# Fibre distribution frame for data centres

**Who and why**
- Data-centre operators join incoming trunk cables to patch cords here. Floor space is short, and a technician must reach one connector without disturbing live neighbours.
- Product: a passive, open-fronted, high-density fibre distribution frame for indoor use.

**Capacity**
- At least 130 fibres per 44.45 mm rack unit
- 2,000 fibres fitted at delivery, 4,500 when built out on site

**Fits with**
- 19-inch equipment to IEC 60297: hole columns 465.1 mm apart, 450 mm clear
- LC connectors to IEC 61754-20; duplex cords of 2 to 3 mm
- Up to 36 trunks from overhead, 12 mm thick, 0.15 kg/m
- M12 floor studs; floors up to 20 mm out of level

**Size and mass**
- At most 1,700 wide, 400 deep, 2,300 mm high
- Nothing in use stands more than 180 mm into the aisle
- At most 170 kg as delivered, without cables

**Use**
- Work disturbs at most 60 fibres at a time
- Opens with one hand, under 25 N, and stays put when a plug is pushed with 20 N
- The group being worked on can go to a bench without tools
- No fibre bends tighter than 30 mm radius
- Stores 1 m of excess on each cord

**Loads**
- 150 kg of 19-inch equipment
- 50 N of cords at each hanging point

**Environment and safety**
- Dry rooms, 5 to 40 °C
- Plastics to UL 94 V-0
- All metal that can be touched is bonded to one earth point

**Business**
- 1,000 frames a year
- Works cost at most €2,800 as delivered, without adapters and cables
- We are a sheet-metal cabinet maker with a moulding shop. The press brake takes 2.5 m, and the budget covers six new moulds.

## Design

## What 130 fibres a unit means

An LC quad adapter is 25.8 mm wide and sits at 28 mm pitch. Between 19-inch rails that gives 16 in a row, or 64 fibres. The density target therefore forces more than two rows into 44.45 mm, where fingers no longer fit between them. The rows have to come out to the technician.

| Access | At the brief's limits | Verdict |
|---|---|---|
| Fixed rows, two a unit | 128 fibres a unit | misses 130 |
| Trays that swing out | a 420 mm wide tray swings about that far into the aisle | misses 180 mm |
| Sliding trays, two a unit | 96 fibres a unit at 48 a tray | misses 130 |
| Sliding trays, three a unit | 144 fibres a unit, 48 disturbed | chosen |

Three trays and their guide need 3 × 14 + 1.6 = 43.6 mm. A one-unit box with a 1.5 mm floor and lid leaves 41.5 mm. A 4U box spreads that loss over twelve trays: 12 × 14 + 1.6 = 169.6 mm, in a box 177 mm high. Four boxes give 2,304 fibres at delivery.

## Four bays in 1,500 mm

Trunks and cords need separate ways, or every change tangles both. Trunks get a 300 mm bay on the left, the boxes a 600 mm bay, and cords two 300 mm bays on the right. A cord passes over a spool in the first column, hangs in a loop, and passes over one in the second. With a single column, the excess would have to be coiled on one spool. A fifth bay would make 1,800 mm, over the limit.

The rails have 40 units. Their top is 1,939 mm above the floor; more units would put trays out of reach.

## Posts behind the boxes

Rails at the front, 451 mm apart, would leave only 8 mm of the 83 mm passages beside the boxes, where trunk legs run. The posts therefore stand at the rear and the boxes hang forward from them.

The price is a moment. With 150 kg on the rails, about 140 mm ahead of the posts, it is 1,500 N × 0.14 m = 210 N m, or 105 N m a post. The folded post has a section modulus of about 1,900 mm³ at its weakest height, where square holes and screw holes coincide, so it sees 55 MPa. DC01 yields at 140 MPa or more. Knee braces stiffen the corners between posts and pans.

Pans, posts and the trunk and spool panels are 2 mm sheet, some 4.8 m² or 75 kg. At 3 mm they would add 37 kg to a frame of 150 kg and break the mass limit.

## A tray that opens with one hand and then stays

The stroke is 160 mm. The adapters' rear faces then stand 23 mm ahead of the shut tray above, so both faces can be reached. 94 mm of tray remain in the guides. A 0.5 kg tray has its centre about 65 mm ahead of the mouth and its rear end presses up on the guides with only 5 N × 65 / 94 = 3.5 N.

Each side has two moulded spring arms:

- **Home detent.** Its sloped tooth is pushed in 1.5 mm, which takes about 6 N a side. Along the slope this makes a pull of 10 to 12 N for both.
- **Latch.** Its square tooth drops into a pocket at full stroke and locks the tray both ways. The bar behind the pocket is 1 mm lower than the one in front. A light press lets the tray go home; a full press lets it come right out for the bench.

The front is a flap that serves as grip and cord shelf. It hangs at 86° to clear the plugs and gives way to 118° if knocked.

## Keeping 30 mm where 48 strands leave

Legs and cords leave round half-drums of 30 mm radius. Spare fibre lies round 70 mm drums in the tray, and cords hang on 70 mm spools. The side gate is 58 mm wide under its keepers and 8.6 mm high. Forty-eight strands of 3 mm lie in it three deep, 8.2 mm high.

## Pieces, materials and processes

The cost aim decides the tray. Every euro on a tray is €48 on a frame, and a folded steel tray would need separate drums, splice holders and latches. One moulding holds them all.

| Pieces | Material | Process | What it asks of the shape |
|---|---|---|---|
| Pans, posts | DC01, 2 mm | turret punch, brake, MIG weld, powder coat | corner notches; threads in drawn collars |
| Rear and side panels | DC01, 1.5 and 2 mm | turret punch; side panels also folded | oversize screw holes for the scatter of welded bays |
| Trunk guides, trunk bar | DC01, 2 mm | turret punch, brake | threads in drawn collars |
| Braces, cleats | DC01, 2 mm | stamped | rounded corners |
| Box shells, lids | DC01, 1.5 mm | punch or laser, brake, spot weld | lapped edges |
| Trays, flaps, spool flanges | ABS V-0 | moulded | 0.6° draft; openings under tray hooks and keepers |
| Tray guides, left and right | acetal | moulded | cored backs, ribs on both faces |
| Adapter plates | S355, 1.5 mm | stamped, zinc plated | cut-outs pierced in two stations |
| Tray covers | PC film V-0, 0.5 mm | steel-rule die | flat outline |
| Spools | 6063-T6 | sawn extrusion, anodised | screw ports in the section |
| Earth bar | copper | sawn, drilled, tapped, tinned | one thread size |

Acetal slides on ABS without grease, but grows more than steel: about 0.4 mm over 203 mm for 20 K. One screw of each guide stands in a round hole, and the other three in slots that give 1 mm each way.

One post turned upside down serves both sides of a bay. Each tray is alike on both sides.

**Bought:** adapters and entry brush in V-0, M10 levelling feet, nuts, washers and screws. Serrated screws and nuts bite through the coat at the bay joints, panels, brackets and boxes. Toothed cage nuts do so behind the boxes' ears, and toothed washers under the spools' screws.

## Order of assembly

1. Weld each bay, with its foot nuts, and coat it.
2. Fit the feet and the temporary outriggers, bolt the bays together and screw on the braces.
3. Fit the entry brush and rear panels, then trunk guides, trunk bar, earth bar and spools.
4. Screw the guides into the boxes and bolt the boxes to the rails.
5. Clip adapters, plate, cover and flap into each tray; slide the trays in from the bottom up.
6. Fit the cleats and side panels last.

## Check against the brief

| Target | Verdict |
|---|---|
| 130 fibres a unit | met: 144 |
| 2,000 fitted, 4,500 built out | met: 2,304, and 5,184 with five more boxes below. A tenth box fits only if the first four are moved. |
| 19-inch and LC interfaces | LC met, with quad adapters. Rails to be tested on welded bays: columns are 465.1 mm apart and 451 mm is clear by design, but weld scatter can use up the 1 mm to spare. |
| 1,700 × 400 × 2,300 mm | met: about 1,505 × 354 × 2,057 over screw heads and nuts |
| 180 mm into the aisle | met: 150 |
| 170 kg | met: 150 kg |
| 60 fibres disturbed | met: 48 |
| Pull under 25 N; hold against 20 N | to be tested; about 10 to 12 N worked out, and both latches lock |
| To the bench without tools | not shown: the tray comes out by hand, but whether its legs reach a bench depends on the loop they are given. The loops in the model are laid out for the stroke; a length for the bench must be set and room found for it. |
| 30 mm bend radius | met on horns, drums and spools: a 2 mm cord's centre runs at about 30.9 mm on the horn. Free loops depend on dressing. |
| 3 mm duplex cords | met, but tight: two thirds of the gate's area is filled |
| 36 trunks | met for room: they fill a quarter of the 150 × 110 mm entry. They weigh 36 × 0.15 × 9.81 = 53 N a metre, and up to 1.9 m of them, or 100 N, can hang from the trunk bar; bar and panel are to be tested with that. |
| 1 m of excess | met at delivery once the lowest flanges are turned up: a 0.5 m loop fits below the lowest spools, and the loops of 192 cords a spool take 3 × 192 × 2 × 18 = 20,700 mm² between the columns. Missed when built out with 3 mm cords only: 4,500 fibres put 375 duplex cords on each of a column's six spools. Behind a flange 25 mm proud only about 300 would fit, so it stands 45 mm proud: room for 45 × 220 / 18 = 550 cords in square rows allows for a loose lay. But the loops of three spools hang side by side, and their 3 × 375 × 2 × 18 = 40,500 mm² are more than the 190 × 220 − 84 × 32 = 39,100 mm² that the posts leave between the columns. How to spread them has to be worked out and tried. The lowest spool's flange points down, so nothing keeps cords on top of it; it has to be glued on the other way up. Cords of 2 mm fit. At about 15 g/m, 375 cords weigh 55 N a metre and up to 2.3 m of them, or 127 N, hangs from a spool, so spools and panels must be tested with 150 N instead of 50 N. |
| 150 kg of equipment | to be tested. The posts are sound, but each brace stands on a free sheet lip of the pan, which can't take the whole moment; the welded post foot must share it. The share of each is still to be calculated, and the lip stiffened if its own is too much. |
| 50 N at each hanging point | to be tested for the panel's give, with the 150 N that 3 mm cords call for. With that at the tip, a spool's upper screw pulls 510 N at most. |
| 20 mm floor error, M12 studs | floor met: the feet raise the frame by up to 23 mm or lower it by up to 26 mm. Studs not shown to fit: 13 mm holes leave 0.5 mm all round, so the scatter of sixteen studs set in the slab must be established, and the holes widened if it is more. |
| 5 to 40 °C | to be tested; the guides' slots allow for growth |
| V-0 plastics | missed: the acetal guides burn, though inside steel boxes. They need a V-0 material, such as flame-retardant PBT, whose sliding on ABS has to be tested. All other plastics are specified in V-0. |
| Everything bonded | missed in part: bays, panels, boxes, spools and brackets are bonded, but the adapter plates stand in plastic trays. With plain screws, the coat would cut off boxes, spools and small brackets too. Question to the buyer: may the plates stay unbonded in this passive frame? |
| €2,800 | not costed, which stays open until every piece and the assembly are priced. Moulded trays, shared posts and stamped small parts serve it. |
| 1,000 frames a year | moulding met by estimate: 48,000 trays and as many flaps come from one mould each, which at a minute a shot takes 800 hours a year for each mould. The hours for sheet metal and assembly are still to be worked out. |
| 2.5 m brake, six moulds | met: longest piece 1,992 mm; five moulds |

Other trade-offs:

- The frame is tall and its weight lies near the rear feet. It tips at an estimated 3° or less, so it must be anchored before use. Until then, outriggers bolted to the base pans must keep it from falling on its fitters; their reach has to be worked out.
- A loaded flap creeps, by an estimated 3 mm in ten years. Ramps under its front and rear edges are to let it ride over the tray below, which is to be tried with flaps that have sagged so far. The front ramp takes up only 2.5 mm, and must be made higher if that edge sags more.
- The thin, wide guides are hard to fill and may warp by some 0.7 mm before their screws pull them flat. Filling and warp must be calculated for the final material before the moulds are cut.

The model that follows still lacks the outriggers, a V-0 material for the guides, flanges that point up on the lowest spools, legs long enough for the bench with room for their loops, and room for the loops of 3 mm cords at full build-out. All of these hold up its release, and so does the buyer's answer on the adapter plates. The tall spool flanges are fitted from the start and not at the build-out, for they are glued to spools that carry live cords by then.

design.py (build123d, millimetres) builds the pieces and their assembly, and ends with product, the parts list, where each made piece names the folder of its shop programs. Its other words: bodies: what moves as one, the first standing still; joins: how the copies of a body hold; joints: a tree, each at 0 in the pose drawn; stops: copies that meet at the end of a range; followers: pushed along until they touch; cables: drawn only; order: each copy with the way it comes from, and how far; show: about six seconds of the product at work; stands: false if it is held, hung or bolted down; mounted: what a wall, door or bench holds; limbs: a latch, tab or flap that bends as part of its piece; carries: the load of its use; yearly: how many are made in a year; spec: the ratings, loads, sizes and flows of such a product; tools: tool points with their payload. Part 1 of 2:

FILE: design.py
"""High-density fibre distribution frame: four bolted bays, 40U, four 4U boxes of twelve sliding trays."""
from math import copysign, cos, radians, sin, tan

from build123d import *


# Frame: trunk bay, main bay and two spool bays, each two pans and two posts
NARROW, WIDE, DEPTH, HEIGHT, LIFT = 300, 600, 350, 2000, 50
BAYS = [(150, NARROW), (600, WIDE), (1050, NARROW), (1350, NARROW)]  # middle and width
THICK, THIN = 2, 1.5  # sheet; a bend's inside radius is one thickness, unless it is named
M5_CLEAR, M6_CLEAR = 5.5, 6.6
COLLAR, LOW_COLLAR, M3_COLLAR = 2, 1.5, 1.3  # as high as the punch draws them; LOW_COLLAR points against a piece's others
RIM, SILL, NOSE, RELIEF = 32, 40, 20, 6  # a pan's wall, its side and front returns, its corner notch
INSIDE = HEIGHT / 2 - RIM  # from mid height to the sills
FOOT_IN, FOOT_Y, FOOT_HOLE, PAD_D, STUD_TOP = 55, (32, 318), 12.5, 36, 80  # the hole centres a DIN 929 M10 weld nut
ANCHOR_IN, ANCHOR_HOLE = 95, 13  # the site's M12 studs, set in the slab first, hold the sheet between two nuts
TIE_Y = (60, 285)  # bolts from bay to bay
TRIM_IN = 15  # holes in the pans' front walls; every _IN is measured in from a bay's side
ENTRY, ENTRY_Y, BRUSH_SCREW = (170, 130), 225, 95  # trunk entry in the roof, for ten boxes' forty trunks
KNOCKOUT, KNOCKOUT_H, KNOCKOUT_Y = 100, 0.8, (110, 235)  # for grommets: trunks from below, cords to duct or floor
POST_W, POST_Y, RAIL_Y, LIP, LIP_SCREW = 40, 316, 346, 64, 54  # a post's face, and its lip at the rear
PANEL_Y = RAIL_Y + THICK
BRACE_W, BRACE_IN, KNEE, BRACE_LEG, BRACE_HOLES = 24, 25, 65, 44, (14, 33)
SIDE_Y, SIDE_LIP, SIDE_SCREW_Y, SIDE_SLOT = 22, 30, (85, 330), (270, 880, 120, 4)  # slot: y, z, length, width
SIDE_RETURN, SIDE_R = 20, 3  # behind the lip, and the radius of both folds
CLEAT_W, CLEAT_LEG, CLEAT_HOLE, CORNER = 20, 30, 18, 3

# Rails and box ears: 19 inch, IEC 60297
U, UNITS, U_HOLES, SQUARE, COLUMNS, OPENING, EARS = 44.45, 40, (6.35, 22.225, 38.1), 9.5, 465.1, 451, 482.6

# Rear panels and what they carry; heights are from mid height
PANEL_W, PANEL_SCREW_Z = 212, [k * U for k in (-19.5, -6.5, 6.5, 19.5)]  # screws from behind, each in the middle of a U
SLAT, SLATS, SLOT, RIB, RIB_H, RIB_RISE = 83, 23, (170, 8), (160, 4), 3, 10
BACK_W, BACK_RIB, BACK_RIB_X = 448, (1860, 20), 158
BACK_TAB = (WIDE - NARROW + PANEL_W, 16)  # span and height of the tabs that reach behind the rails
GUIDE_W, GUIDE_H, GUIDE_D, GUIDE_FOOT, GUIDE_LIP, GUIDE_SCREW = 76, 126, 120, 36, 30, (22, 40)
GUIDES = [(22 - 26 * k, 15 + 4 * SLAT * (2 - k)) for k in range(5)]  # left wall and middle
BAR_W, BAR_H, BAR_Z, BAR_FOOT, BAR_SCREW = 168, 50, 885, 28, 68
STRAP_SLOT, STRAP_PITCH = (22, 4), 36  # the trunks are strapped to the bar
EARTH, EARTH_Z, EARTH_SCREW, EARTH_TAPS = (20, 5, 150), -750, 60, (-36, -12, 12, 36)  # on the first post
SPOOL_D, SPOOL_WALL, SPOOL_L, PORT_R, PORT_D, PORT_SLIT = 70, 1.5, 220, 29.5, 3.8, 2
SPOOLS = [(50 - 15 * k, RIB_RISE + SLAT * (9.5 - 2 * k)) for k in range(5)] + [(50, RIB_RISE - 3.5 * SLAT)]
FLANGE_W, FLANGE_H, FLANGE_T, SPIGOT, GLUE_GAP = 72, 116, 2.5, 12, 0.2  # it stands 45 proud of the spool, for 375 cords of 3 mm
WASHER_D, WASHER_BORE, WASHER_T = 10, 5.3, 0.6  # toothed, under the spools' screws

# Boxes and trays
BOX_H, BOX_Y, BOX_TOP_U = 177, 84, 37
BOX_FLAT = (BOX_Y + 5, RAIL_Y - 5)  # floor and lid, between the bends of front flanges and ears
EAR_H, EAR_Z, LID_LIP, MOUTH_FLANGE = 149, 50.8, 16, (11, 160)  # the flanges keep the walls from spreading, and let the rack screws pass
TRAYS, PITCH, TRAY_W, TRAY_D, TRAY_H, TRAY_Y = 12, 14, 420, 298, 12, 40
STROKE, MOUTH = 160, BOX_Y - TRAY_Y  # right out, the pigtails' plugs are clear of the tray above
PLAY, SIDE_PLAY = 0.3, 0.6  # between mouldings; at each side of a tray, where two bends and their coat add to it
TRACK_T, TRACK_RIB, WINDOW_H, KEY = 3.5, 4.5, 7, 1.8  # KEY: a fillet under each rib, which bars a tray that is upside down
TRACK_BACK = 1.5  # a track is cored so deep from behind, and as much is left under its screws' heads
TRACK_SLOT, TRACK_SEAT = (5, 3.4), (9, 7.4)  # a screw's slot and its head's recess
CATCH, BAR, BAR_STEP = 5, 11, 1  # a track's bars before and behind the pocket that locks a tray; the rear one is lower
LEAD, REAR_LEAD = (5, 1.5), (10, 2)  # length and depth of the lead-ins on tracks and trays, and at a tray's rear corners
BOX_IN = TRAY_W / 2 + SIDE_PLAY + TRACK_T  # from the middle to a box's inner wall
DRAFT, FLOOR, WALL, STRUT = 0.6, 2, 1.6, 3
FLAP_W, FLAP_D, FLAP_PLAY, FLAP_RISE = 356, 44, 0.8, (28, 37)  # cords cross its arms before they rise
GRIP, BEAD = (340, 10), 40  # the lip along its front, and the bead in the middle by which it is pinched without cocking the tray
HINGE_Y, HINGE_Z, PIN_D, PIN_L, PIP_Y, PIP_H = 70, 6, 4, 4.5, 42, 2
PIP_SET = 0.6  # a shut flap's holes lie so far below the pips, whose fingers then press it up against its ledges
FLAP_HOLES = [(HINGE_Y, HINGE_Z), (PIP_Y, HINGE_Z - PIP_SET)]
FLAP_LEAD = (6, 1.5, 60)  # width, height and taper of the wedges that ease the underside of lip and shelf
FLAP_HEEL = (10, 1.2)  # the rear wedge is so wide and so much higher, for the shelf's edge turns up over it, below the plugs' boots
CHEEK, FINGER, FINGER_T = FLAP_W / 2 + FLAP_PLAY, (38, 64), 2  # the pip's spring finger: tip and root
FLAP_HANG, FLAP_STOP = 86, 118  # degrees: it hangs free, and gives way to a knock until it nears the trays below
HORN_R, HORN_X, HORN_Y, HORN_LIP = 30, 219, 66, 7  # half drums that limit the bend of legs and cords where they leave
LANE = HORN_X - HORN_R  # the legs run between cheek and here
KEEPER_X, KEEPER_Y, KEEPER_W, KEEPER_T, KEEPER_SLIT = 201, 12, 6, 1.4, 3.2  # they bridge the gate; cords go in by a slanted slit
FACE_Y, SUNK = -20, FLOOR - STRUT  # the tray's front and its wings' underside; the gate, 58 x 8.6, takes 3 mm cords three deep
ARM_T, SLIT, TOOTH, TOOTH_L = 3, 5, 3.4, 6  # spring arms and the latch's square tooth
POCKET, TOOTH_Y = TOOTH_L + SIDE_PLAY, MOUTH + CATCH + STROKE
CLICK = (2.1, 8, 2)  # the home detent's tooth: height, foot and crest; about 10 N pull the tray past both
ARMS = {"home detent": (MOUTH + 4, 86), "latch": (TOOTH_Y + TOOTH_L + 1, 110)}  # tip and root
EASED, PRESSED = 1.15, 2.2  # degrees at which a latch clears the rear bar, to go home, and the front one, to come right out
SPINE = TRAY_W / 2 - ARM_T - SLIT
STRUTS = [(91.5, TRAY_W / 2), (150, SPINE), (ARMS["latch"][0] + 3, TRAY_W / 2), (245, TRAY_W / 2)]  # tie runner and spines: y and reach
TRACK_SCREWS = [(x, k * PITCH) for x, k in ((19, -3), (19, 3), (200, -3.5), (200, 3.5))]  # the front pair is out of the teeth's way
DRUM_D, DRUM_X, DRUM_Y, DECK, COVER_T = 70, 120, 214, 10, 0.5
SPLICES, SPLICE_PITCH, SLEEVE, SLEEVE_GRIP = 24, 4.2, 2.4, 0.2  # two shrunk sleeves are pressed into each slot
COVER_W, COVER_Y, COVER_HOOKS = 374, (146, 283), (-172, 0, 172)  # it begins behind the pigtails' plugs; its hooks stand clear of them
HOOK_W, HOOK_T, HOOK_GAP, BARB = 6, 1.2, 0.2, 0.7
HOOK_Z = DECK + COVER_T + HOOK_GAP
TIE_X, TIE_AT, TIE_SPAN = LANE - 6, 120, 9  # slots for the legs' tie
QUAD_W, QUAD_D, QUAD_H, LUG_D, CUTOUT = 25.8, 29, 9.3, 9, (26, 9.5)  # flangeless LC quad adapter and its panel cut-out
QUADS, QUAD_PITCH, BLOCK_X, BLOCK_Y = 6, 28, 88, 92.5
BLOCK_W = QUADS * QUAD_PITCH
PLATE_W, PLATE_H, PLATE_Y, PLATE_END, BRIDGE = 348, 13, BLOCK_Y - LUG_D / 2, (FLAP_W, 6), 3  # y: its rear face; end: span and top
RAMP, DAIS = (2, 1), (176, 110, 287)  # the floor is eased at its edges, and raised where it sags over the plate below: x, front, rear
LC_PORT, LC_PITCH, LC_AXIS, LC_CATCH = 4.69, 6.25, 3.7, 9.9  # LC adapter, IEC 61754-20

SIDES, HANDS = (-1, 1), ("left", "right")
LEFT, RIGHT, FRONT, REAR, DOWN, UP = (-1, 0, 0), (1, 0, 0), (0, -1, 0), (0, 1, 0), (0, 0, -1), (0, 0, 1)
ON, UNDER = (Align.CENTER, Align.CENTER, Align.MIN), (Align.CENTER, Align.CENTER, Align.MAX)


def facing(point, way):
    """A place on a face, with its z axis out of that face."""
    return Plane(point, z_dir=way).location


def section(t, *middle_line, r=None):
    """The section of bent sheet."""
    with BuildSketch() as strip:
        with BuildLine():
            FilletPolyline(*middle_line, radius=(r or t) + t / 2)
        trace(line_width=t)
    return strip.sketch


def patch(x0, x1, y0, y1, mode=Mode.ADD):
    """A rectangle between four lines."""
    with Locations(((x0 + x1) / 2, (y0 + y1) / 2)):
        Rectangle(abs(x1 - x0), abs(y1 - y0), mode=mode)


def holes(places, d, depth=THICK):
    with Locations(*places):
        Cylinder(d / 2, depth, align=UNDER, mode=Mode.SUBTRACT)


def collars(places, d=5, t=THICK, high=COLLAR):
    """Tapped holes, each with a drawn collar on the far side of the sheet."""
    with Locations(*places):
        Cylinder((d + t) / 2, t + high, align=UNDER)
    holes(places, d, t + high)


def beads(places, size, t):
    """Embossed ribs that rise from the face of the sheet."""
    with BuildPart() as bead:
        with BuildSketch():
            SlotOverall(size[0] + 2 * RIB_H, size[1] + 2 * RIB_H)
        extrude(amount=RIB_H, taper=45)
    with Locations(*places):
        add(bead.part)
        with Locations((0, 0, -t)):
            add(bead.part, mode=Mode.SUBTRACT)


def make_pan(width, entry=False):
    """Base or roof of a bay, open side up."""
    x, top, h = width / 2, RIM - THICK / 2, THICK / 2
    with BuildPart() as pan:
        with BuildSketch(Plane.YZ):  # floor, front and rear wall
            add(section(THICK, (NOSE, top), (h, top), (h, h), (DEPTH - h, h), (DEPTH - h, RIM)))
        extrude(amount=x, both=True)
        with Locations((-x, DEPTH / 2), (x, DEPTH / 2)):
            Box(2 * RELIEF, DEPTH, 2 * RELIEF, mode=Mode.SUBTRACT)
        with BuildSketch(Plane.XZ.offset(RELIEF - DEPTH)):  # side walls; their bends end short of the front return, to clear the punch
            add(section(THICK, (h - x, RIM - RELIEF), (h - x, h), (x - h, h), (x - h, RIM - RELIEF)))
        extrude(amount=DEPTH - RELIEF - NOSE - 0.5)
        with Locations((h - x, DEPTH / 2, RIM / 2), (x - h, DEPTH / 2, RIM / 2)):
            Box(THICK, DEPTH - 2 * THICK - 1, RIM - 2 * RELIEF)
        with BuildSketch(Plane.XZ.offset(-POST_Y)):  # sills
            for s in SIDES:
                add(section(THICK, (s * (x - h), RIM / 2), (s * (x - h), top), (s * (x - SILL), top)))
        extrude(amount=POST_Y - NOSE - 0.5)
        holes([(s * (x - FOOT_IN), y, THICK) for s in SIDES for y in FOOT_Y], FOOT_HOLE)
        holes([(s * (x - ANCHOR_IN), y, THICK) for s in SIDES for y in FOOT_Y], ANCHOR_HOLE)
        holes([facing((s * x, y, RIM / 2), (s, 0, 0)) for s in SIDES for y in TIE_Y], M6_CLEAR)
        holes([facing((s * (x - TRIM_IN), 0, RIM / 2), FRONT) for s in SIDES], M6_CLEAR)
        collars([(s * (x - BRACE_IN), POST_Y - KNEE - k, RIM) for s in SIDES for k in BRACE_HOLES])
        collars([(s * (x - THICK - CLEAT_HOLE), SIDE_SCREW_Y[0], RIM) for s in SIDES])
        if entry:
            with BuildSketch(), Locations((0, ENTRY_Y)):
                Rectangle(*ENTRY)
            extrude(amount=THICK, mode=Mode.SUBTRACT)
            collars([facing((s * BRUSH_SCREW, ENTRY_Y, 0), DOWN) for s in SIDES])
        elif width == NARROW:
            with Locations(*[(0, y) for y in KNOCKOUT_Y]):
                Cylinder(KNOCKOUT / 2 + 0.1, THICK + KNOCKOUT_H, align=ON)
                Cylinder(KNOCKOUT / 2 - 0.1, KNOCKOUT_H, align=ON, mode=Mode.SUBTRACT)
    return pan.part


def make_narrow_pan():
    return make_pan(NARROW)


def make_entry_pan():
    return make_pan(NARROW, entry=True)


def make_wide_pan():
    return make_pan(WIDE)


def make_post(rail=False):
    """Left post of a bay; upside down it is the right one. Its lip carries a rear panel, or is the 19 inch rail."""
    h, lip = THICK / 2, (WIDE - OPENING) / 2 if rail else LIP
    outer, inner = THICK + h, THICK + POST_W - h
    with BuildPart() as post:
        with BuildSketch():
            add(section(THICK, (outer, DEPTH - THICK), (outer, POST_Y + h), (inner, POST_Y + h), (inner, RAIL_Y + h), (lip, RAIL_Y + h)))
        extrude(amount=HEIGHT / 2 - 2 * THICK, both=True)
        collars([facing((BRACE_IN, POST_Y, s * (INSIDE - KNEE - k)), FRONT) for s in SIDES for k in BRACE_HOLES])
        collars([facing((LIP_SCREW, PANEL_Y, z), REAR) for z in PANEL_SCREW_Z], high=LOW_COLLAR)
        if rail:
            with BuildSketch(Plane.XZ.offset(-PANEL_Y)):
                with Locations(*[((WIDE - COLUMNS) / 2, (u - UNITS / 2) * U + k) for u in range(UNITS) for k in U_HOLES]):
                    Rectangle(SQUARE, SQUARE)
            extrude(amount=THICK, mode=Mode.SUBTRACT)
        else:
            collars([facing((BRACE_IN, POST_Y, EARTH_Z + s * EARTH_SCREW), FRONT) for s in SIDES])
            holes([facing((BRACE_IN, POST_Y, EARTH_Z + z), FRONT) for z in EARTH_TAPS], M6_CLEAR)  # for the lug screws' tips
            collars([facing((THICK, SIDE_SCREW_Y[1], s * (INSIDE - CLEAT_HOLE)), LEFT) for s in SIDES])
    return post.part


def make_rail_post():
    return make_post(rail=True)


BRACE_SEATS = [facing(p, way) for k in BRACE_HOLES for p, way in (((0, -KNEE - k, THICK), UP), ((0, -THICK, KNEE + k), FRONT))]


def make_brace():
    """Knee brace; the origin is the corner between sill and post."""
    h = THICK / 2
    with BuildPart() as brace:
        with BuildSketch(Plane.YZ):
            add(section(THICK, (-KNEE - BRACE_LEG, h), (-KNEE, h), (-h, KNEE), (-h, KNEE + BRACE_LEG)))
        extrude(amount=BRACE_W / 2, both=True)
        fillet([e for e in brace.edges() if abs(e.length - THICK) < 0.01 and e.geom_type == GeomType.LINE], CORNER)
        holes(BRACE_SEATS, M5_CLEAR)
    return brace.part


def make_cleat():
    """Angle on the sill that takes a side panel's front screw"""
    h = THICK / 2
    with BuildPart() as cleat:
        with BuildSketch(Plane.XZ):
            add(section(THICK, (h, CLEAT_LEG), (h, h), (CLEAT_LEG, h)))
        extrude(amount=CLEAT_W / 2, both=True)
        fillet([e for e in cleat.edges() if abs(e.length - THICK) < 0.01 and e.geom_type == GeomType.LINE], CORNER)
        holes([(CLEAT_HOLE, 0, THICK)], M5_CLEAR)
        collars([facing((0, 0, CLEAT_HOLE), LEFT)])
    return cleat.part


SIDE_SEATS = [facing((THICK - THIN, y, s * (INSIDE - CLEAT_HOLE)), LEFT) for y in SIDE_SCREW_Y for s in SIDES]


def make_side_panel():
    """Its front edge is a channel, the frame's corner member."""
    x, y, lip, (slot_y, slot_z, *slot) = THICK - THIN / 2, SIDE_Y + THIN / 2, SIDE_LIP - THIN / 2, SIDE_SLOT
    with BuildPart() as panel:
        with BuildSketch():
            add(section(THIN, (x, DEPTH - THICK), (x, y), (lip, y), (lip, SIDE_Y + SIDE_RETURN), r=SIDE_R))
        extrude(amount=INSIDE - 1, both=True)
        with BuildSketch(Plane.YZ), Locations((slot_y, -slot_z), (slot_y, slot_z)):
            SlotOverall(*slot, rotation=90)
        extrude(amount=THICK, mode=Mode.SUBTRACT)
        holes(SIDE_SEATS, M6_CLEAR)
    return panel.part


def behind(points):
    """Seats on the back of a narrow rear panel."""
    return [facing((x, THICK, z), REAR) for x, z in points]


# A panel's own screws stand in oversize holes, which take up the bends and welds of the posts
PANEL_SEATS = behind((s * (NARROW / 2 - LIP_SCREW), z) for s in SIDES for z in PANEL_SCREW_Z)
TRUNK_SEATS = behind([(x + GUIDE_SCREW[0], z + s * GUIDE_SCREW[1]) for x, z in GUIDES for s in SIDES]
                     + [(s * BAR_SCREW, BAR_Z) for s in SIDES])
SPOOL_SEATS = {hand: behind((hand * x, z + s * PORT_R) for x, z in SPOOLS for s in SIDES) for hand in SIDES}
RIBS_Z = [RIB_RISE + SLAT * (k - SLATS // 2) for k in range(SLATS)]


def make_trunk_panel():
    """Rear panel of the trunk bay; the bars between its slots take cable ties."""
    with BuildPart() as panel:
        with BuildSketch(Plane.XZ):
            Rectangle(PANEL_W, 2 * INSIDE - 2)
            with GridLocations(0, SLAT, 1, SLATS):
                SlotOverall(*SLOT, mode=Mode.SUBTRACT)
        extrude(amount=-THICK)
        holes(PANEL_SEATS, M6_CLEAR)
        holes(TRUNK_SEATS, M5_CLEAR)
    return panel.part


def make_spool_panel(hand):
    with BuildPart() as panel:
        with BuildSketch(Plane.XZ):
            Rectangle(PANEL_W, 2 * INSIDE - 2)
        extrude(amount=-THICK)
        beads([Location((0, THICK, z), (-90, 0, 0)) for z in RIBS_Z], RIB, THICK)
        holes(PANEL_SEATS, M6_CLEAR)
        holes(SPOOL_SEATS[hand], M5_CLEAR)
    return panel.part


def make_left_spool_panel():
    return make_spool_panel(1)


def make_right_spool_panel():
    return make_spool_panel(-1)


BACK_SEATS = [facing((s * (WIDE / 2 - LIP_SCREW), THIN, z), REAR) for s in SIDES for z in PANEL_SCREW_Z]


def make_back_panel():
    """Closes the main bay between the rails; its tabs pass between the cage nuts' places to its screws."""
    with BuildPart() as panel:
        with BuildSketch(Plane.XZ):
            Rectangle(BACK_W, 2 * INSIDE - 2)
            with Locations(*[(0, z) for z in PANEL_SCREW_Z]):
                Rectangle(*BACK_TAB)
        extrude(amount=-THIN)
        beads([Location((s * BACK_RIB_X, THIN, 0), (-90, 0, 90)) for s in SIDES], BACK_RIB, THIN)
        holes(BACK_SEATS, M6_CLEAR)
    return panel.part


def make_trunk_guide():
    """A hook that is open to the right, so that trunks are laid in from the side."""
    h = THICK / 2
    with BuildPart() as guide:
        with BuildSketch():
            add(section(THICK, (GUIDE_FOOT, -h), (h, -h), (h, h - GUIDE_D), (GUIDE_W - h, h - GUIDE_D), (GUIDE_W - h, GUIDE_LIP - GUIDE_D)))
        extrude(amount=GUIDE_H / 2, both=True)
        collars([facing((GUIDE_SCREW[0], 0, s * GUIDE_SCREW[1]), REAR) for s in SIDES])
    return guide.part

def make_trunk_bar():
    x, h = BAR_W / 2 - THICK / 2, THICK / 2
    with BuildPart() as bar:
        with BuildSketch():
            add(section(THICK, (BAR_FOOT - x, -h), (-x, -h), (-x, h - GUIDE_D), (x, h - GUIDE_D), (x, -h), (x - BAR_FOOT, -h)))
        extrude(amount=BAR_H / 2, both=True)
        with BuildSketch(Plane.XZ.offset(GUIDE_D)), GridLocations(STRAP_PITCH, 0, 5, 1):
            SlotOverall(*STRAP_SLOT, rotation=90)
        extrude(amount=-THICK, mode=Mode.SUBTRACT)
        collars([facing((s * BAR_SCREW, 0, 0), REAR) for s in SIDES])
    return bar.part


EARTH_SEATS = [facing((0, -EARTH[1], s * EARTH_SCREW), FRONT) for s in SIDES]


def make_earth_bar():
    """It lies on a bare patch of the first post; serrated screws and nuts carry the bond on to each bay and panel."""
    with BuildPart() as bar:
        Box(*EARTH, align=(Align.CENTER, Align.MAX, Align.CENTER))
        holes(EARTH_SEATS, M5_CLEAR, EARTH[1])
        holes([facing((0, 0, z), REAR) for z in EARTH_TAPS], 5, EARTH[1])
    return bar.part

def make_spool():
    """Extruded tube with two screw ports; its radius keeps the cords at 35 or more."""
    with BuildPart() as spool:
        with BuildSketch():
            Circle(SPOOL_D / 2)
            Circle(SPOOL_D / 2 - SPOOL_WALL, mode=Mode.SUBTRACT)
            with PolarLocations(PORT_R, 2, start_angle=90):
                Circle(PORT_D / 2 + SPOOL_WALL)
                Rectangle(SPOOL_D / 2 - PORT_R - 1, 3, align=(Align.MIN, Align.CENTER))
                Circle(PORT_D / 2, mode=Mode.SUBTRACT)
                Rectangle(PORT_D, PORT_SLIT, align=(Align.MAX, Align.CENTER), mode=Mode.SUBTRACT)
        extrude(amount=SPOOL_L)
    return spool.part


def make_spool_flange():
    bore = SPOOL_D / 2 - SPOOL_WALL
    with BuildPart() as flange:
        with BuildSketch(), Locations((0, (FLANGE_H - FLANGE_W) / 2)):
            SlotOverall(FLANGE_H, FLANGE_W, rotation=90)
        extrude(amount=-FLANGE_T)
        fillet(flange.edges().group_by(Axis.Z)[0], 1.5)
        with BuildSketch():  # two arcs that enter the tube between its ports
            Circle(bore - GLUE_GAP)
            Circle(bore - GLUE_GAP - WALL, mode=Mode.SUBTRACT)
            Rectangle(10, SPOOL_D, mode=Mode.SUBTRACT)
        extrude(amount=SPIGOT, taper=DRAFT)
    return flange.part


TRACK_PLACES = [Plane((s * BOX_IN, BOX_Y, 0), x_dir=REAR, z_dir=(-s, 0, 0)).location for s in SIDES]
EAR_SEATS = [facing((s * COLUMNS / 2, RAIL_Y - THIN, z), FRONT) for s in SIDES for z in (-EAR_Z, EAR_Z)]


def make_box_shell():
    """Floor and walls, with a flange at each side of the mouth and the 19 inch ears at the rear."""
    x, z, (front, rear) = BOX_IN + THIN / 2, BOX_H / 2 - THIN / 2, BOX_FLAT
    with BuildPart() as shell:
        with BuildSketch(Plane.XZ.offset(-front)):
            add(section(THIN, (-x, BOX_H / 2 - 2 * THIN), (-x, -z), (x, -z), (x, BOX_H / 2 - 2 * THIN)))
        extrude(amount=front - rear)
        for root, y, reach, high in ((rear, RAIL_Y - THIN / 2, EARS / 2, EAR_H), (front, BOX_Y + THIN / 2, BOX_IN + MOUTH_FLANGE[0], MOUTH_FLANGE[1])):
            with BuildSketch():
                for s in SIDES:
                    add(section(THIN, (s * x, root), (s * x, y), (s * reach, y)))
            extrude(amount=high / 2, both=True)
        with BuildSketch(Plane.XZ.offset(-RAIL_Y)), GridLocations(COLUMNS, 2 * EAR_Z, 2, 2):
            SlotOverall(10, M6_CLEAR)
        extrude(amount=THIN, mode=Mode.SUBTRACT)
        collars([track * Pos(p) for track in TRACK_PLACES for p in TRACK_SCREWS], 3, THIN, M3_COLLAR)
    return shell.part


def make_box_lid():
    """Top and rear wall; its lips lap the shell's walls."""
    x, z, y, (front, rear) = BOX_IN + 1.5 * THIN, BOX_H / 2 - THIN / 2, RAIL_Y - THIN / 2, BOX_FLAT
    with BuildPart() as lid:
        with BuildSketch(Plane.XZ.offset(-front)):
            add(section(THIN, (-x, BOX_H / 2 - LID_LIP), (-x, z), (x, z), (x, BOX_H / 2 - LID_LIP)))
        extrude(amount=front - rear)
        with BuildSketch(Plane.YZ):
            add(section(THIN, (front, z), (y, z), (y, THIN - BOX_H / 2)))
        extrude(amount=TRAY_W / 2, both=True)
    return lid.part


def track_coring():
    """Pockets in a track's back. They leave an even wall with ribs on both faces, which shrinks flat"""
    ramp, groove = CATCH + POCKET + BAR + LEAD[0], (PITCH - WINDOW_H) / 2 - WALL
    with BuildPart() as coring:
        with BuildSketch():
            with GridLocations(0, PITCH, 1, TRAYS):  # between the ribs
                patch(ramp + 2, TRAY_D - MOUTH, (WALL - PITCH) / 2, (PITCH - WALL) / 2)
            with GridLocations(0, PITCH, 1, TRAYS - 1):  # under them, where the latches' bars lie between
                patch(CATCH - WALL, ramp - 2, -groove, groove)
            with Locations(*TRACK_SCREWS):
                Rectangle(PITCH, PITCH, mode=Mode.SUBTRACT)
        extrude(amount=TRACK_BACK, taper=DRAFT)
    return coring.part


def make_track(up):
    """Guide plate for twelve trays, with its mouth at x = 0."""
    length, height, (lead, ease) = TRAY_D - MOUTH, TRAYS * PITCH + WALL, LEAD
    slots, ribs = GridLocations(0, PITCH, 1, TRAYS).locations, GridLocations(0, PITCH, 1, TRAYS + 1).locations
    bar, low, h = CATCH + POCKET + BAR, TRACK_T - BAR_STEP, WALL / 2
    fixed, *others = [Vector(x, up * y) for x, y in TRACK_SCREWS]
    rays = [Plane(p, x_dir=p - fixed, z_dir=UP).location for p in others]
    with BuildPart() as track:
        with BuildSketch():
            patch(0, length + 2, -height / 2 - 0.1, height / 2 + 0.1)
        extrude(amount=TRACK_T, taper=DRAFT)
        with BuildSketch(Plane.XZ):  # the mouth's funnel
            Polygon((0, TRACK_T - ease), (2 * ease, TRACK_T), (0, TRACK_T), align=None)
        extrude(amount=height, both=True, mode=Mode.SUBTRACT)
        with BuildSketch(Plane.XY.offset(TRACK_T)), Locations(*slots):  # the pocket, and the window in which the latch travels
            patch(CATCH, CATCH + POCKET, -WINDOW_H / 2, WINDOW_H / 2)
            patch(bar + lead, CATCH + POCKET + STROKE + 2, -WINDOW_H / 2, WINDOW_H / 2)
        extrude(amount=-TRACK_T, taper=DRAFT, mode=Mode.SUBTRACT)
        with BuildSketch(*[Plane.XZ.offset(slot.position.Y) for slot in slots]):  # the rear bar, and the ramp that lifts the latch over it
            Polygon((CATCH + 1, low), (bar, low), (bar + lead, 0.5), (bar + lead + 1, 0.5), (bar + lead + 1, TRACK_T), (CATCH + 1, TRACK_T), align=None)
        extrude(amount=WINDOW_H / 2, both=True, mode=Mode.SUBTRACT)
        with BuildSketch(Plane.XY.offset(TRACK_T - ease)):
            with Locations(*ribs):
                Polygon((0.1, -0.4), (lead, -h), (length, -h), (length, h), (lead, h), (0.1, 0.4), align=None)
            patch(length, length + 1.9, -height / 2, height / 2)  # rear stop
        extrude(amount=TRACK_RIB + ease, taper=DRAFT)
        with BuildSketch(Plane.YZ.offset(lead)), Locations(*[(slot.position.Y + up * PITCH / 2, TRACK_T) for slot in slots]):
            Polygon(*[(0, 0), (0, KEY + h), (-up * (KEY + h), 0)][::up], align=None)
        extrude(amount=length - lead + 1)
        add(track_coring(), mode=Mode.SUBTRACT)
        with BuildSketch():  # the lower front screw is the fixed point; the acetal grows away from it along the other screws' slots
            with Locations(fixed):
                Circle(TRACK_SLOT[1] / 2)
            with Locations(*rays):
                SlotOverall(*TRACK_SLOT)
        extrude(amount=TRACK_BACK, mode=Mode.SUBTRACT)
        with BuildSketch(Plane.XY.offset(TRACK_BACK)), Locations(fixed, *rays):
            SlotOverall(*TRACK_SEAT)
        extrude(amount=TRACK_T + TRACK_RIB, taper=-DRAFT, mode=Mode.SUBTRACT)
    return track.part


def make_left_track():
    return make_track(1)


def make_right_track():
    return make_track(-1)


HOOKS = ([Location((x + s * BLOCK_W / 2, BLOCK_Y), 90 - 90 * s) for x in (-BLOCK_X, BLOCK_X) for s in SIDES]
         + [Location((x, y), 90 * s) for x in COVER_HOOKS for y, s in zip(COVER_Y, SIDES)])


def hook(base):
    """Snap hook on the tray's floor, which catches over what lies on its -x side."""
    high = HOOK_Z - base
    lean = round(high * tan(radians(DRAFT)), 2)
    back = HOOK_GAP + HOOK_T - 2 * lean
    with BuildPart() as part:
        with Locations((HOOK_GAP, HOOK_W / 2, base)):
            add(Solid.make_wedge(HOOK_T, high, HOOK_W, -lean, lean, back - HOOK_GAP, HOOK_W - lean, Plane.XZ))
        with BuildSketch(Plane.XZ), Locations((0, HOOK_Z)):
            Polygon((-BARB, 0), (back, 0), (back, 1.5), (0.3, 1.5), (-BARB, 0.3), align=None)
        extrude(amount=HOOK_W / 2 - lean, both=True)
    return part.part


def splice_clip():
    """Two lipped fingers that spring apart for the sleeves."""
    slot, t, top = (SLEEVE - SLEEVE_GRIP) / 2, HOOK_T, 2 * SLEEVE + 1.4
    with BuildPart() as clip:
        with BuildSketch():
            patch(-6, 6, slot, slot + t)
        extrude(amount=top, taper=DRAFT)
        with BuildSketch(Plane.YZ), Locations((slot, top)):
            Polygon((0.3, 0), (-0.15, -0.7), (0.3, -2), align=None)
        extrude(amount=5, both=True)
        mirror(about=Plane.XZ)
    return clip.part


def horn(r0, r1, mode=Mode.ADD):
    """The front half of a ring about the horn's centre."""
    with BuildSketch() as ring, Locations((HORN_X, HORN_Y)):
        Circle(r1)
        if r0:
            Circle(r0, mode=Mode.SUBTRACT)
        Rectangle(2 * r1, r1, align=(Align.CENTER, Align.MIN), mode=Mode.SUBTRACT)
    add(ring.sketch, mode=mode)


def make_tray():
    """Splice and patch tray, alike on both sides: gate and horn in front, the adapter row, then drums and splice clips."""
    x, edge, (lead, ease) = TRAY_W / 2, HINGE_Y + HINGE_Z, LEAD
    floor, dais, slot = Plane.XY.offset(FLOOR), Plane.XY.offset(STRUT), (PLATE_Y - THIN - HOOK_GAP, PLATE_Y + HOOK_GAP)
    window = (KEEPER_X - KEEPER_W / 2 - 1, KEEPER_X + KEEPER_W / 2 + 1)
    horn_tab = Pos(HORN_X, HORN_Y) * Rot(0, 0, -35) * Pos(HORN_R, 0)
    with BuildSketch() as slits:  # free the spring arms and the cheek's finger
        for tip, root in ARMS.values():
            patch(SPINE, x - ARM_T, tip, root)
            patch(SPINE, x, tip, tip + copysign(2, tip - root))
        patch(CHEEK + FINGER_T, CHEEK + FINGER_T + 2, *FINGER)
        patch(CHEEK, CHEEK + FINGER_T + 2, FINGER[0] - 2, FINGER[0])
        fillet([v for v in slits.vertices() if round(v.Y) in [root for _, root in (FINGER, *ARMS.values())]], 0.9)
        with Locations((x, TRAY_D)):  # and ease the rear corner
            Polygon((0, -REAR_LEAD[0]), (0, 0), (-REAR_LEAD[1], 0), align=None)
    with BuildSketch() as windows:  # let the mould reach under each keeper and fibre tab
        patch(*window, FACE_Y + WALL, HORN_Y)
        with Locations(horn_tab):
            Rectangle(2 * HORN_LIP + 2, KEEPER_W + 2)
        horn(0, HORN_R, Mode.SUBTRACT)
        with Locations((DRUM_X, DRUM_Y)):
            with PolarLocations(DRUM_D / 2 + 5, 4, start_angle=45):
                Rectangle(14, 10)
            Circle(DRUM_D / 2, mode=Mode.SUBTRACT)
    with BuildSketch(dais) as sides:
        patch(x - ARM_T, x, ARMS["home detent"][0], TRAY_D)  # runner, with the spring arms in it
        horn(HORN_R - STRUT, HORN_R)
        patch(LANE, LANE + STRUT, HORN_Y, TRAY_D - 1)  # inner spine
        patch(CHEEK, CHEEK + STRUT, FINGER[1], TIE_AT - 12)  # cheek; it also keeps the legs off the plate's end
        patch(CHEEK, x, FACE_Y, FACE_Y + WALL)  # the wing's front
        add(slits.sketch, mode=Mode.SUBTRACT)
    with BuildSketch(dais) as spine:  # the two spines are unbroken, and carry the open tray; this one also stops the arms
        patch(SPINE - STRUT, SPINE, MOUTH + 0.5, TRAY_D - 1)
        patch(CHEEK, CHEEK + FINGER_T, FINGER[0], FINGER[1] + 1)
    with BuildSketch(dais) as struts:
        for y, end in STRUTS:
            patch(LANE + 1, end - 1, y, y + STRUT)
        for y in (TRAY_D, TRAY_D - 2 * STRUT):  # double rear wall
            patch(-STRUT, x - REAR_LEAD[1] - 0.3, y - STRUT, y)
    with BuildPart() as tray:
        with BuildSketch():
            patch(0, x, edge, TRAY_D)
            patch(CHEEK, x, FACE_Y, edge)
            horn(HORN_R - STRUT, HORN_R + HORN_LIP)
            add(slits.sketch, mode=Mode.SUBTRACT)
            patch(BRIDGE / 2, PLATE_W / 2 + PLAY, *slot, Mode.SUBTRACT)
            patch(CHEEK - STRUT - 2 * FLAP_PLAY, CHEEK, edge, HINGE_Y + HINGE_Z * tan(radians(FLAP_STOP / 2)), Mode.SUBTRACT)
            with Locations((TIE_X, TIE_AT)), GridLocations(TIE_SPAN, 0, 2, 1):
                Rectangle(2, 6, mode=Mode.SUBTRACT)
        extrude(amount=FLOOR)
        with BuildSketch(Plane.YZ.offset(BLOCK_X)):
            for y0, y1 in ((edge - 1, edge), slot):
                Polygon((y0 - RAMP[0], 0), (y1 + RAMP[0], 0), (y1, RAMP[1]), (y0, RAMP[1]), align=None)
        extrude(amount=BLOCK_W / 2 - 4, both=True, mode=Mode.SUBTRACT)
        with BuildSketch():  # the wing's floor is thicker, for the gate has no side walls; it stays clear of the keepers below
            patch(CHEEK, x, FACE_Y, HORN_Y)
            patch(*window, FACE_Y, HORN_Y, Mode.SUBTRACT)
            horn(0, HORN_R - STRUT, Mode.SUBTRACT)
            add(slits.sketch, mode=Mode.SUBTRACT)
        extrude(amount=SUNK)
        for z, inset, mode in ((FLOOR, 0, Mode.ADD), (0, 1, Mode.SUBTRACT)):
            with BuildSketch(Plane.XY.offset(z)):
                patch(-STRUT, DAIS[0] - inset, DAIS[1] + inset, DAIS[2] - inset)
            extrude(amount=RAMP[1], taper=45, mode=mode)
        extrude(windows.sketch, STRUT, mode=Mode.SUBTRACT)
        for walls in (sides, spine, struts):
            extrude(walls.sketch, FLOOR - STRUT)
            extrude(walls.sketch, TRAY_H - STRUT, taper=DRAFT)
        with BuildSketch(Plane.XY.offset(TRAY_H)):  # keepers
            patch(KEEPER_X - KEEPER_W / 2, KEEPER_X + KEEPER_W / 2, FACE_Y + WALL / 2, HORN_Y)
            with Locations(Location((KEEPER_X, KEEPER_Y), 45)):
                Rectangle(3 * KEEPER_W, KEEPER_SLIT, mode=Mode.SUBTRACT)
            with Locations(horn_tab):
                RectangleRounded(2 * HORN_LIP, KEEPER_W, 2)
            horn(0, HORN_R - 1, Mode.SUBTRACT)
        extrude(amount=-KEEPER_T)
        with BuildSketch(floor):  # ledge, against which the flap shuts
            patch(CHEEK - 4, CHEEK + 4, FACE_Y + 4, FACE_Y + 8)
        extrude(amount=FLOOR)
        with BuildSketch(floor), Locations((BLOCK_X, BLOCK_Y)), GridLocations(0, QUAD_D + 2, 1, 2):  # seats of the adapters
            Rectangle(BLOCK_W, WALL)
        extrude(amount=1.2)
        with BuildSketch(dais), Locations((DRUM_X, DRUM_Y)):
            Circle(DRUM_D / 2)
            Circle(DRUM_D / 2 - WALL, mode=Mode.SUBTRACT)
        extrude(amount=DECK - STRUT, taper=DRAFT)
        with BuildSketch(Plane.XY.offset(DECK)), Locations((DRUM_X, DRUM_Y)):  # fibre tabs
            with PolarLocations(DRUM_D / 2 + 4, 4, start_angle=45):
                RectangleRounded(14, 8, 2)
            Circle(DRUM_D / 2 - 1, mode=Mode.SUBTRACT)
        extrude(amount=-HOOK_T)
        with BuildSketch(Plane.XY.offset(TRAY_H / 3)):
            with Locations((x, TOOTH_Y)):
                Polygon((-1, 0), (TOOTH - 0.5, 0), (TOOTH, 0.5), (TOOTH, TOOTH_L), (-1, TOOTH_L), align=None)
            with Locations((x, MOUTH + CATCH + POCKET / 2)):
                high, foot, crest = CLICK
                Polygon((-1, -foot / 2), (0, -foot / 2), (high, -crest / 2), (high, crest / 2), (0, foot / 2), (-1, foot / 2), align=None)
        extrude(amount=TRAY_H / 3, taper=DRAFT)
        with BuildSketch(Plane.XZ.offset(1 - MOUTH)), Locations((x, TRAY_H)):  # room for the track's key
            Polygon((0, -KEY), (0, 0), (-KEY, 0), align=None)
        extrude(amount=-TRAY_D, mode=Mode.SUBTRACT)
        with Locations(*[(x + 1, STROKE + FACE_Y - k, 0) for k in (6, 11, 16, 21)]):  # grooves, where a finger presses the latch of an open tray
            Cone(1.4, 1.6, TRAY_H, align=ON, mode=Mode.SUBTRACT)
        with BuildSketch(Plane.YZ), Locations((TRAY_D, 0)):  # lead-ins
            Polygon((-lead, 0), (0, 0), (0, RAMP[1]), align=None)
            Polygon((-lead, TRAY_H), (0, TRAY_H - ease), (0, TRAY_H), align=None)
            with Locations((HORN_Y - TRAY_D, 0)):
                Polygon((-lead, SUNK), (0, SUNK), (0, 0), align=None)
        extrude(amount=x, both=True, mode=Mode.SUBTRACT)
        with Locations(facing((CHEEK + 0.5, HINGE_Y, HINGE_Z), LEFT)):
            Cylinder(PIN_D / 2, PIN_L + 0.5, align=ON)
        with Locations(facing((CHEEK + 0.1, PIP_Y, HINGE_Z), LEFT)):  # the pip seats on the rim of a hole in the flap's arm
            seat = (PIN_D + PLAY) / 2 + FLAP_PLAY
            Cone(seat + 0.1, seat - PIP_H, PIP_H + 0.1, align=ON)
        split(bisect_by=Plane.YZ)
        mirror(about=Plane.YZ)
        with BuildSketch(), Locations(*HOOKS):
            patch(HOOK_GAP - 2, HOOK_GAP, -HOOK_W / 2, HOOK_W / 2)
        extrude(amount=STRUT, mode=Mode.SUBTRACT)
        for places, base in ((HOOKS[:4], FLOOR), (HOOKS[4:], STRUT)):
            with Locations(*places):
                add(hook(base))
        with Locations(*[(7.5 * (-1) ** k, DRUM_Y + (k - (SPLICES - 1) / 2) * SPLICE_PITCH, STRUT) for k in range(SPLICES)]):
            add(splice_clip())  # staggered, so that each finger has room to give
    return tray.part


def flap_leads():
    """They leave ramps under a flap's front and rear edge, on which it rides over the plate and plugs of the tray below."""
    (width, high, taper), (heel, rise) = FLAP_LEAD, FLAP_HEEL
    with BuildPart() as leads:
        for y, w, h in ((FACE_Y - GRIP[1], width, high), (FLAP_D, heel, high + rise)):
            with BuildSketch(), Locations((0, y)):
                Rectangle(FLAP_W - 2 * STRUT, w)
            extrude(amount=h, taper=taper)
    return leads.part


def make_flap():
    """Front, grip and cord shelf of a tray. It is bowed to spring over the tray's pins, and clicks on its pips."""
    x, tail, (heel, rise) = FLAP_W / 2, HINGE_Y + 4.5, FLAP_HEEL
    with BuildPart() as flap:
        with BuildSketch():
            patch(-x, x, FACE_Y, tail)
            patch(STRUT - x, x - STRUT, FLAP_D, tail, Mode.SUBTRACT)
            with Locations((0, FACE_Y)):
                RectangleRounded(GRIP[0], 2 * GRIP[1], CORNER)
        extrude(amount=FLOOR)
        with BuildSketch(Plane.XY.offset(FLOOR)), Locations((0, FACE_Y + WALL - GRIP[1])):
            SlotOverall(BEAD, WALL)
        extrude(amount=1)
        with BuildSketch(Plane.XY.offset(FLOOR)):
            patch(-x, x, FACE_Y, tail)
            patch(STRUT - x, x - STRUT, FACE_Y + WALL, tail, Mode.SUBTRACT)
        extrude(amount=TRAY_H - FLOOR, taper=DRAFT)
        with BuildSketch(Plane.YZ):
            Polygon((FACE_Y + STRUT, FLOOR), (FLAP_RISE[0], FLOOR), (FLAP_RISE[1], TRAY_H), (FACE_Y + STRUT - 0.5, TRAY_H), align=None)
        extrude(amount=x, both=True, mode=Mode.SUBTRACT)
        with BuildSketch(Plane.YZ), Locations((FLAP_D, FLOOR)):  # the shelf's upturned edge
            Polygon((-heel / 2, 0), (0, 0), (0, rise), (-FLAP_LEAD[0] / 2, rise), align=None)
        extrude(amount=x - STRUT - 2, both=True)
        add(flap_leads(), mode=Mode.SUBTRACT)
        holes([facing((s * x, y, z), (s, 0, 0)) for s in SIDES for y, z in FLAP_HOLES], PIN_D + PLAY, STRUT)
    return flap.part


def make_tray_cover():
    with BuildPart() as cover:
        with BuildSketch():
            with Locations((0, sum(COVER_Y) / 2)):
                RectangleRounded(COVER_W, COVER_Y[1] - COVER_Y[0] + 8, 6)
            with Locations(*HOOKS[4:]):
                patch(0, 5, -HOOK_W / 2 - PLAY, HOOK_W / 2 + PLAY, Mode.SUBTRACT)
        extrude(amount=COVER_T)
    return cover.part


def make_adapter_plate():
    """Holds the adapters and is the tray's cross beam; its low ends stand on the floor. The round hole is the die's pilot."""
    with BuildPart() as plate:
        with BuildSketch():
            patch(-PLATE_W / 2, PLATE_W / 2, 0, PLATE_H)
            patch(-PLATE_END[0] / 2, PLATE_END[0] / 2, FLOOR, PLATE_END[1])
            patch(-BRIDGE / 2 - 0.5, BRIDGE / 2 + 0.5, 0, FLOOR + PLAY, Mode.SUBTRACT)
            with Locations((0, FLOOR + QUAD_H / 2)):
                Circle(2, mode=Mode.SUBTRACT)
                with GridLocations(2 * BLOCK_X, 0, 2, 1), GridLocations(QUAD_PITCH, 0, QUADS, 1):
                    Rectangle(*CUTOUT, mode=Mode.SUBTRACT)
        extrude(amount=THIN)
    return plate.part

def make_adapter_block():
    # Six separate bought LC quad adapters, lug to lug, each clipped into its cut-out: drawn as one, without clips and sleeves
    with BuildPart() as port:
        for start, end, width, top in ((0.3, QUAD_D / 2, LC_PORT, LC_PORT / 2), (0.3, QUAD_D / 2, 2.6, 4.7), (0.3, LC_CATCH, LC_PORT, 4.7)):
            with BuildSketch(Plane.XZ.offset(start)):  # plug, latch lever, latch pocket
                patch(-width / 2, width / 2, -LC_PORT / 2, top)
            extrude(amount=end - start)
        mirror(about=Plane.XZ)
        Cylinder(1.25 / 2, 1, rotation=(90, 0, 0))
    with BuildPart() as block:
        with GridLocations(QUAD_PITCH, 0, QUADS, 1):
            Box(QUAD_W, QUAD_D, QUAD_H, align=ON)
        Box(BLOCK_W, LUG_D, DECK + COVER_T - FLOOR, align=ON)
        with Locations((0, 0, LC_AXIS)), GridLocations(QUAD_PITCH, 0, QUADS, 1), GridLocations(LC_PITCH, 0, 4, 1):
            add(port.part, mode=Mode.SUBTRACT)
    return block.part


def make_entry_brush():
    # Bought; its bristles, which close the opening round the trunks, are left out
    with BuildPart() as brush:
        with BuildSketch():
            RectangleRounded(2 * BRUSH_SCREW + 20, ENTRY[1] + 24, 6)
            RectangleRounded(ENTRY[0] - 20, ENTRY[1] - 20, 12, mode=Mode.SUBTRACT)
        extrude(amount=4)
        holes([(s * BRUSH_SCREW, 0, 4) for s in SIDES], M5_CLEAR, 4)
    return brush.part

def make_foot():
    with BuildPart() as foot:
        with BuildSketch(Plane.XZ):
            Polygon((0, 0), (PAD_D / 2, 0), (PAD_D / 2, 5), (8, 11), (5, 11), (5, STUD_TOP), (0, STUD_TOP), align=None)
        revolve(axis=Axis.Z)
        with BuildSketch(Plane.XY.offset(11)):  # it is levelled with a 13 spanner
            RegularPolygon(6.5, 6, major_radius=False)
        extrude(amount=5)
    return foot.part


def make_nut(flats, height, d, flange=0):
    with BuildPart() as nut:
        with BuildSketch():
            RegularPolygon(flats / 2, 6, major_radius=False)
        extrude(amount=height)
        if flange:
            Cylinder(flange / 2, 1.1, align=ON)
        Hole(d / 2)
    return nut.part


def make_weld_nut():
    with BuildPart() as nut:
        add(make_nut(17, 8, 10))
        Cylinder(FOOT_HOLE / 2 - 0.05, 1.15, align=UNDER)
        Hole(5)
    return nut.part


def make_cage_nut():
    # Bought; its teeth are left out, and its spring wings, which clip into the square hole, are drawn as a spigot
    with BuildPart() as nut:
        Box(13, 13, 6, align=ON)
        Box(SQUARE - 0.2, SQUARE - 0.2, THICK - 0.2, align=UNDER)
        Hole(3)
    return nut.part


def make_washer():
    # Bought; drawn flat, as its screw presses it, and without its teeth
    with BuildPart() as washer:
        Cylinder(WASHER_D / 2, WASHER_T, align=ON)
        Hole(WASHER_BORE / 2)
    return washer.part


def make_screw(d, length, head_d, head_h, edge, flange=0):
    # A flange's teeth, which bite through to bare metal, are left out
    with BuildPart() as screw:
        Cylinder(head_d / 2, head_h, align=ON)
        fillet(screw.edges().group_by(Axis.Z)[-1], edge)
        if flange:
            Cylinder(flange / 2, 1, align=ON)
        Cylinder(d / 2, length, align=UNDER)
        with BuildSketch(Plane.XY.offset(head_h)):
            RegularPolygon(0.35 * d, 6)
        extrude(amount=-head_h / 2, mode=Mode.SUBTRACT)
    return screw.part


# Places. The left of a bay turned about mid height is its right, and its base turned is its roof.
TURNS = (Rot(), Rot(0, 180, 0))
MIDDLES = [Pos(x, 0, LIFT + HEIGHT / 2) for x, _ in BAYS]
WIDTHS = [w for _, w in BAYS]
TRUNK_BAY, MAIN_BAY = MIDDLES[:2]
pans = [[bay * turn * Pos(0, 0, -HEIGHT / 2) for turn in TURNS] for bay in MIDDLES]
posts = [[bay * turn * Pos(-w / 2, 0, 0) for turn in TURNS] for bay, w in zip(MIDDLES, WIDTHS)]
braces = [pan * Pos(s * (w / 2 - BRACE_IN), POST_Y, RIM) for pair, w in zip(pans, WIDTHS) for pan in pair for s in SIDES]
feet = [Pos(x + s * (w / 2 - FOOT_IN), y, 0) for x, w in BAYS for s in SIDES for y in FOOT_Y]
ties = [facing((x + w / 2 - THICK, y, LIFT + z), LEFT) for x, w in BAYS[:-1] for y in TIE_Y for z in (RIM / 2, HEIGHT - RIM / 2)]
ends = [posts[0][0], posts[-1][1]]
cleats = [end * Pos(THICK, SIDE_SCREW_Y[0], 0) * Rot(flip, 0, 0) * Pos(0, 0, -INSIDE) for end in ends for flip in (0, 180)]
trunk_panel, left_panel, right_panel = panels = [MIDDLES[k] * Pos(0, PANEL_Y, 0) for k in (0, 2, 3)]
back_panel, earth_bar = MAIN_BAY * Pos(0, PANEL_Y, 0), posts[0][0] * Pos(BRACE_IN, POST_Y, EARTH_Z)
brush = TRUNK_BAY * Pos(0, ENTRY_Y, HEIGHT / 2)
spools = [panel * Pos(hand * x, 0, z) * Rot(90, 0, 0 if z > 0 else 180)  # the lowest flange points down, and has yet to be turned up
          for panel, hand in ((left_panel, 1), (right_panel, -1)) for x, z in SPOOLS]
boxes = [MAIN_BAY * Pos(0, 0, (BOX_TOP_U - UNITS / 2 - 2 - 4 * k) * U) for k in range(4)]
tracks = [box * place for box in boxes for place in TRACK_PLACES]

OPEN, DRAWN = (39, 46), 110
PULLED = {TRAYS + k: DRAWN * k / 8 for k in range(1, 9)} | {k: DRAWN for k in OPEN}
trays = [boxes[k // TRAYS] * Pos(0, TRAY_Y - PULLED.get(k, 0), (TRAYS / 2 - 0.5 - k % TRAYS) * PITCH - TRAY_H / 2) for k in range(4 * TRAYS)]
HINGE = Pos(0, HINGE_Y, HINGE_Z)
flaps = [tray * HINGE * Rot(FLAP_HANG * (k in OPEN), 0, 0) * HINGE.inverse() for k, tray in enumerate(trays)]

SCREWS = {
    "Brace screw": [brace * seat for brace in braces for seat in BRACE_SEATS],
    "Tie bolt": ties,
    "Cleat screw": [cleat * Pos(CLEAT_HOLE, 0, THICK) for cleat in cleats],
    "Side screw": [end * seat for end in ends for seat in SIDE_SEATS],
    "Panel screw": [panel * seat for panel in panels for seat in PANEL_SEATS] + [back_panel * seat for seat in BACK_SEATS],
    "Guide screw": [trunk_panel * seat for seat in TRUNK_SEATS],
    "Earth screw": [earth_bar * seat for seat in EARTH_SEATS],
    "Lug screw": [earth_bar * facing((0, -EARTH[1], z), FRONT) for z in EARTH_TAPS],
    "Brush screw": [brush * Pos(s * BRUSH_SCREW, 0, 4) for s in SIDES],
    "Spool screw": [panel * seat * Pos(0, 0, WASHER_T) for panel, hand in ((left_panel, 1), (right_panel, -1)) for seat in SPOOL_SEATS[hand]],
    "Track screw": [track * Pos(x, y, TRACK_BACK) for track in tracks for x, y in TRACK_SCREWS],
    "Rack screw": [box * seat for box in boxes for seat in EAR_SEATS],
}

if __name__ == "__main__":
    narrow_pan, wide_pan, post, rail_post, brace = make_narrow_pan(), make_wide_pan(), make_post(), make_rail_post(), make_brace()
    cleat, side_panel, guide, spool, flange = make_cleat(), make_side_panel(), make_trunk_guide(), make_spool(), make_spool_flange()
    shell, lid, tray, flap = make_box_shell(), make_box_lid(), make_tray(), make_flap()
    left_track, right_track = make_left_track(), make_right_track()
    cover, plate, block, foot, cage_nut = make_tray_cover(), make_adapter_plate(), make_adapter_block(), make_foot(), make_cage_nut()
    weld_nut, lock_nut, tie_nut, washer = make_weld_nut(), make_nut(16, 5, 10), make_nut(10, 6, 6, 14.2), make_washer()
    m5x8, m3x5 = make_screw(5, 8, 9.5, 2.75, 2.3), make_screw(3, 5, 5.2, 1.65, 1.2, 6.9)
    cap_m6, bond_m6, tapping = make_screw(6, 12, 10, 6, 0.5, 13.5), make_screw(6, 10, 10.5, 3.3, 2.5, 13.6), make_screw(4.8, 16, 9.1, 4, 1.7)
    bond_m5x6, bond_m5x8, bond_m5x10 = (make_screw(5, length, 9.5, 2.75, 2.3, 11.8) for length in (6, 8, 10))
    assembly = Compound(children=[
        *[place * narrow_pan for place in (pans[0][0], *pans[2], *pans[3])],  # Narrow pan
        pans[0][1] * make_entry_pan(),  # Entry pan-1
        *[place * wide_pan for place in pans[1]],  # Wide pan
        *[place * post for k in (0, 2, 3) for place in posts[k]],  # Post
        *[place * rail_post for place in posts[1]],  # Rail post
        *[place * brace for place in braces],  # Brace
        *[place * foot for place in feet],  # Foot
        *[place * Pos(0, 0, LIFT) * Rot(180, 0, 0) * weld_nut for place in feet],  # Weld nut
        *[place * Pos(0, 0, LIFT + THICK) * lock_nut for place in feet],  # Lock nut
        *[place * cleat for place in cleats],  # Cleat
        *[place * side_panel for place in ends],  # Side panel
        trunk_panel * make_trunk_panel(),  # Trunk panel-1
        left_panel * make_left_spool_panel(),  # Left spool panel-1
        right_panel * make_right_spool_panel(),  # Right spool panel-1
        back_panel * make_back_panel(),  # Back panel-1
        *[trunk_panel * Pos(x, 0, z) * guide for x, z in GUIDES],  # Trunk guide
        trunk_panel * Pos(0, 0, BAR_Z) * make_trunk_bar(),  # Trunk bar-1
        earth_bar * make_earth_bar(),  # Earth bar-1
        brush * make_entry_brush(),  # Entry brush-1
        *[place * spool for place in spools],  # Spool
        *[place * Pos(0, 0, SPOOL_L) * Rot(0, 180, 0) * flange for place in spools],  # Spool flange
        *[place * shell for place in boxes],  # Box shell
        *[place * lid for place in boxes],  # Box lid
        *[place * left_track for place in tracks[::2]],  # Left track
        *[place * right_track for place in tracks[1::2]],  # Right track
        *[place * tray for place in trays],  # Tray
        *[place * flap for place in flaps],  # Flap
        *[place * Pos(0, 0, DECK) * cover for place in trays],  # Tray cover
        *[place * Pos(0, PLATE_Y, 0) * Rot(90, 0, 0) * plate for place in trays],  # Adapter plate
        *[place * Pos(s * BLOCK_X, BLOCK_Y, FLOOR) * block for place in trays for s in SIDES],  # Adapter block
        *[place * bond_m5x8 for place in SCREWS["Brace screw"]],  # Brace screw
        *[place * cap_m6 for place in ties],  # Tie bolt
        *[place * Pos(0, 0, -2 * THICK) * Rot(180, 0, 0) * tie_nut for place in ties],  # Tie nut
        *[place * bond_m5x8 for place in SCREWS["Cleat screw"]],  # Cleat screw
        *[place * bond_m5x6 for place in SCREWS["Side screw"]],  # Side screw
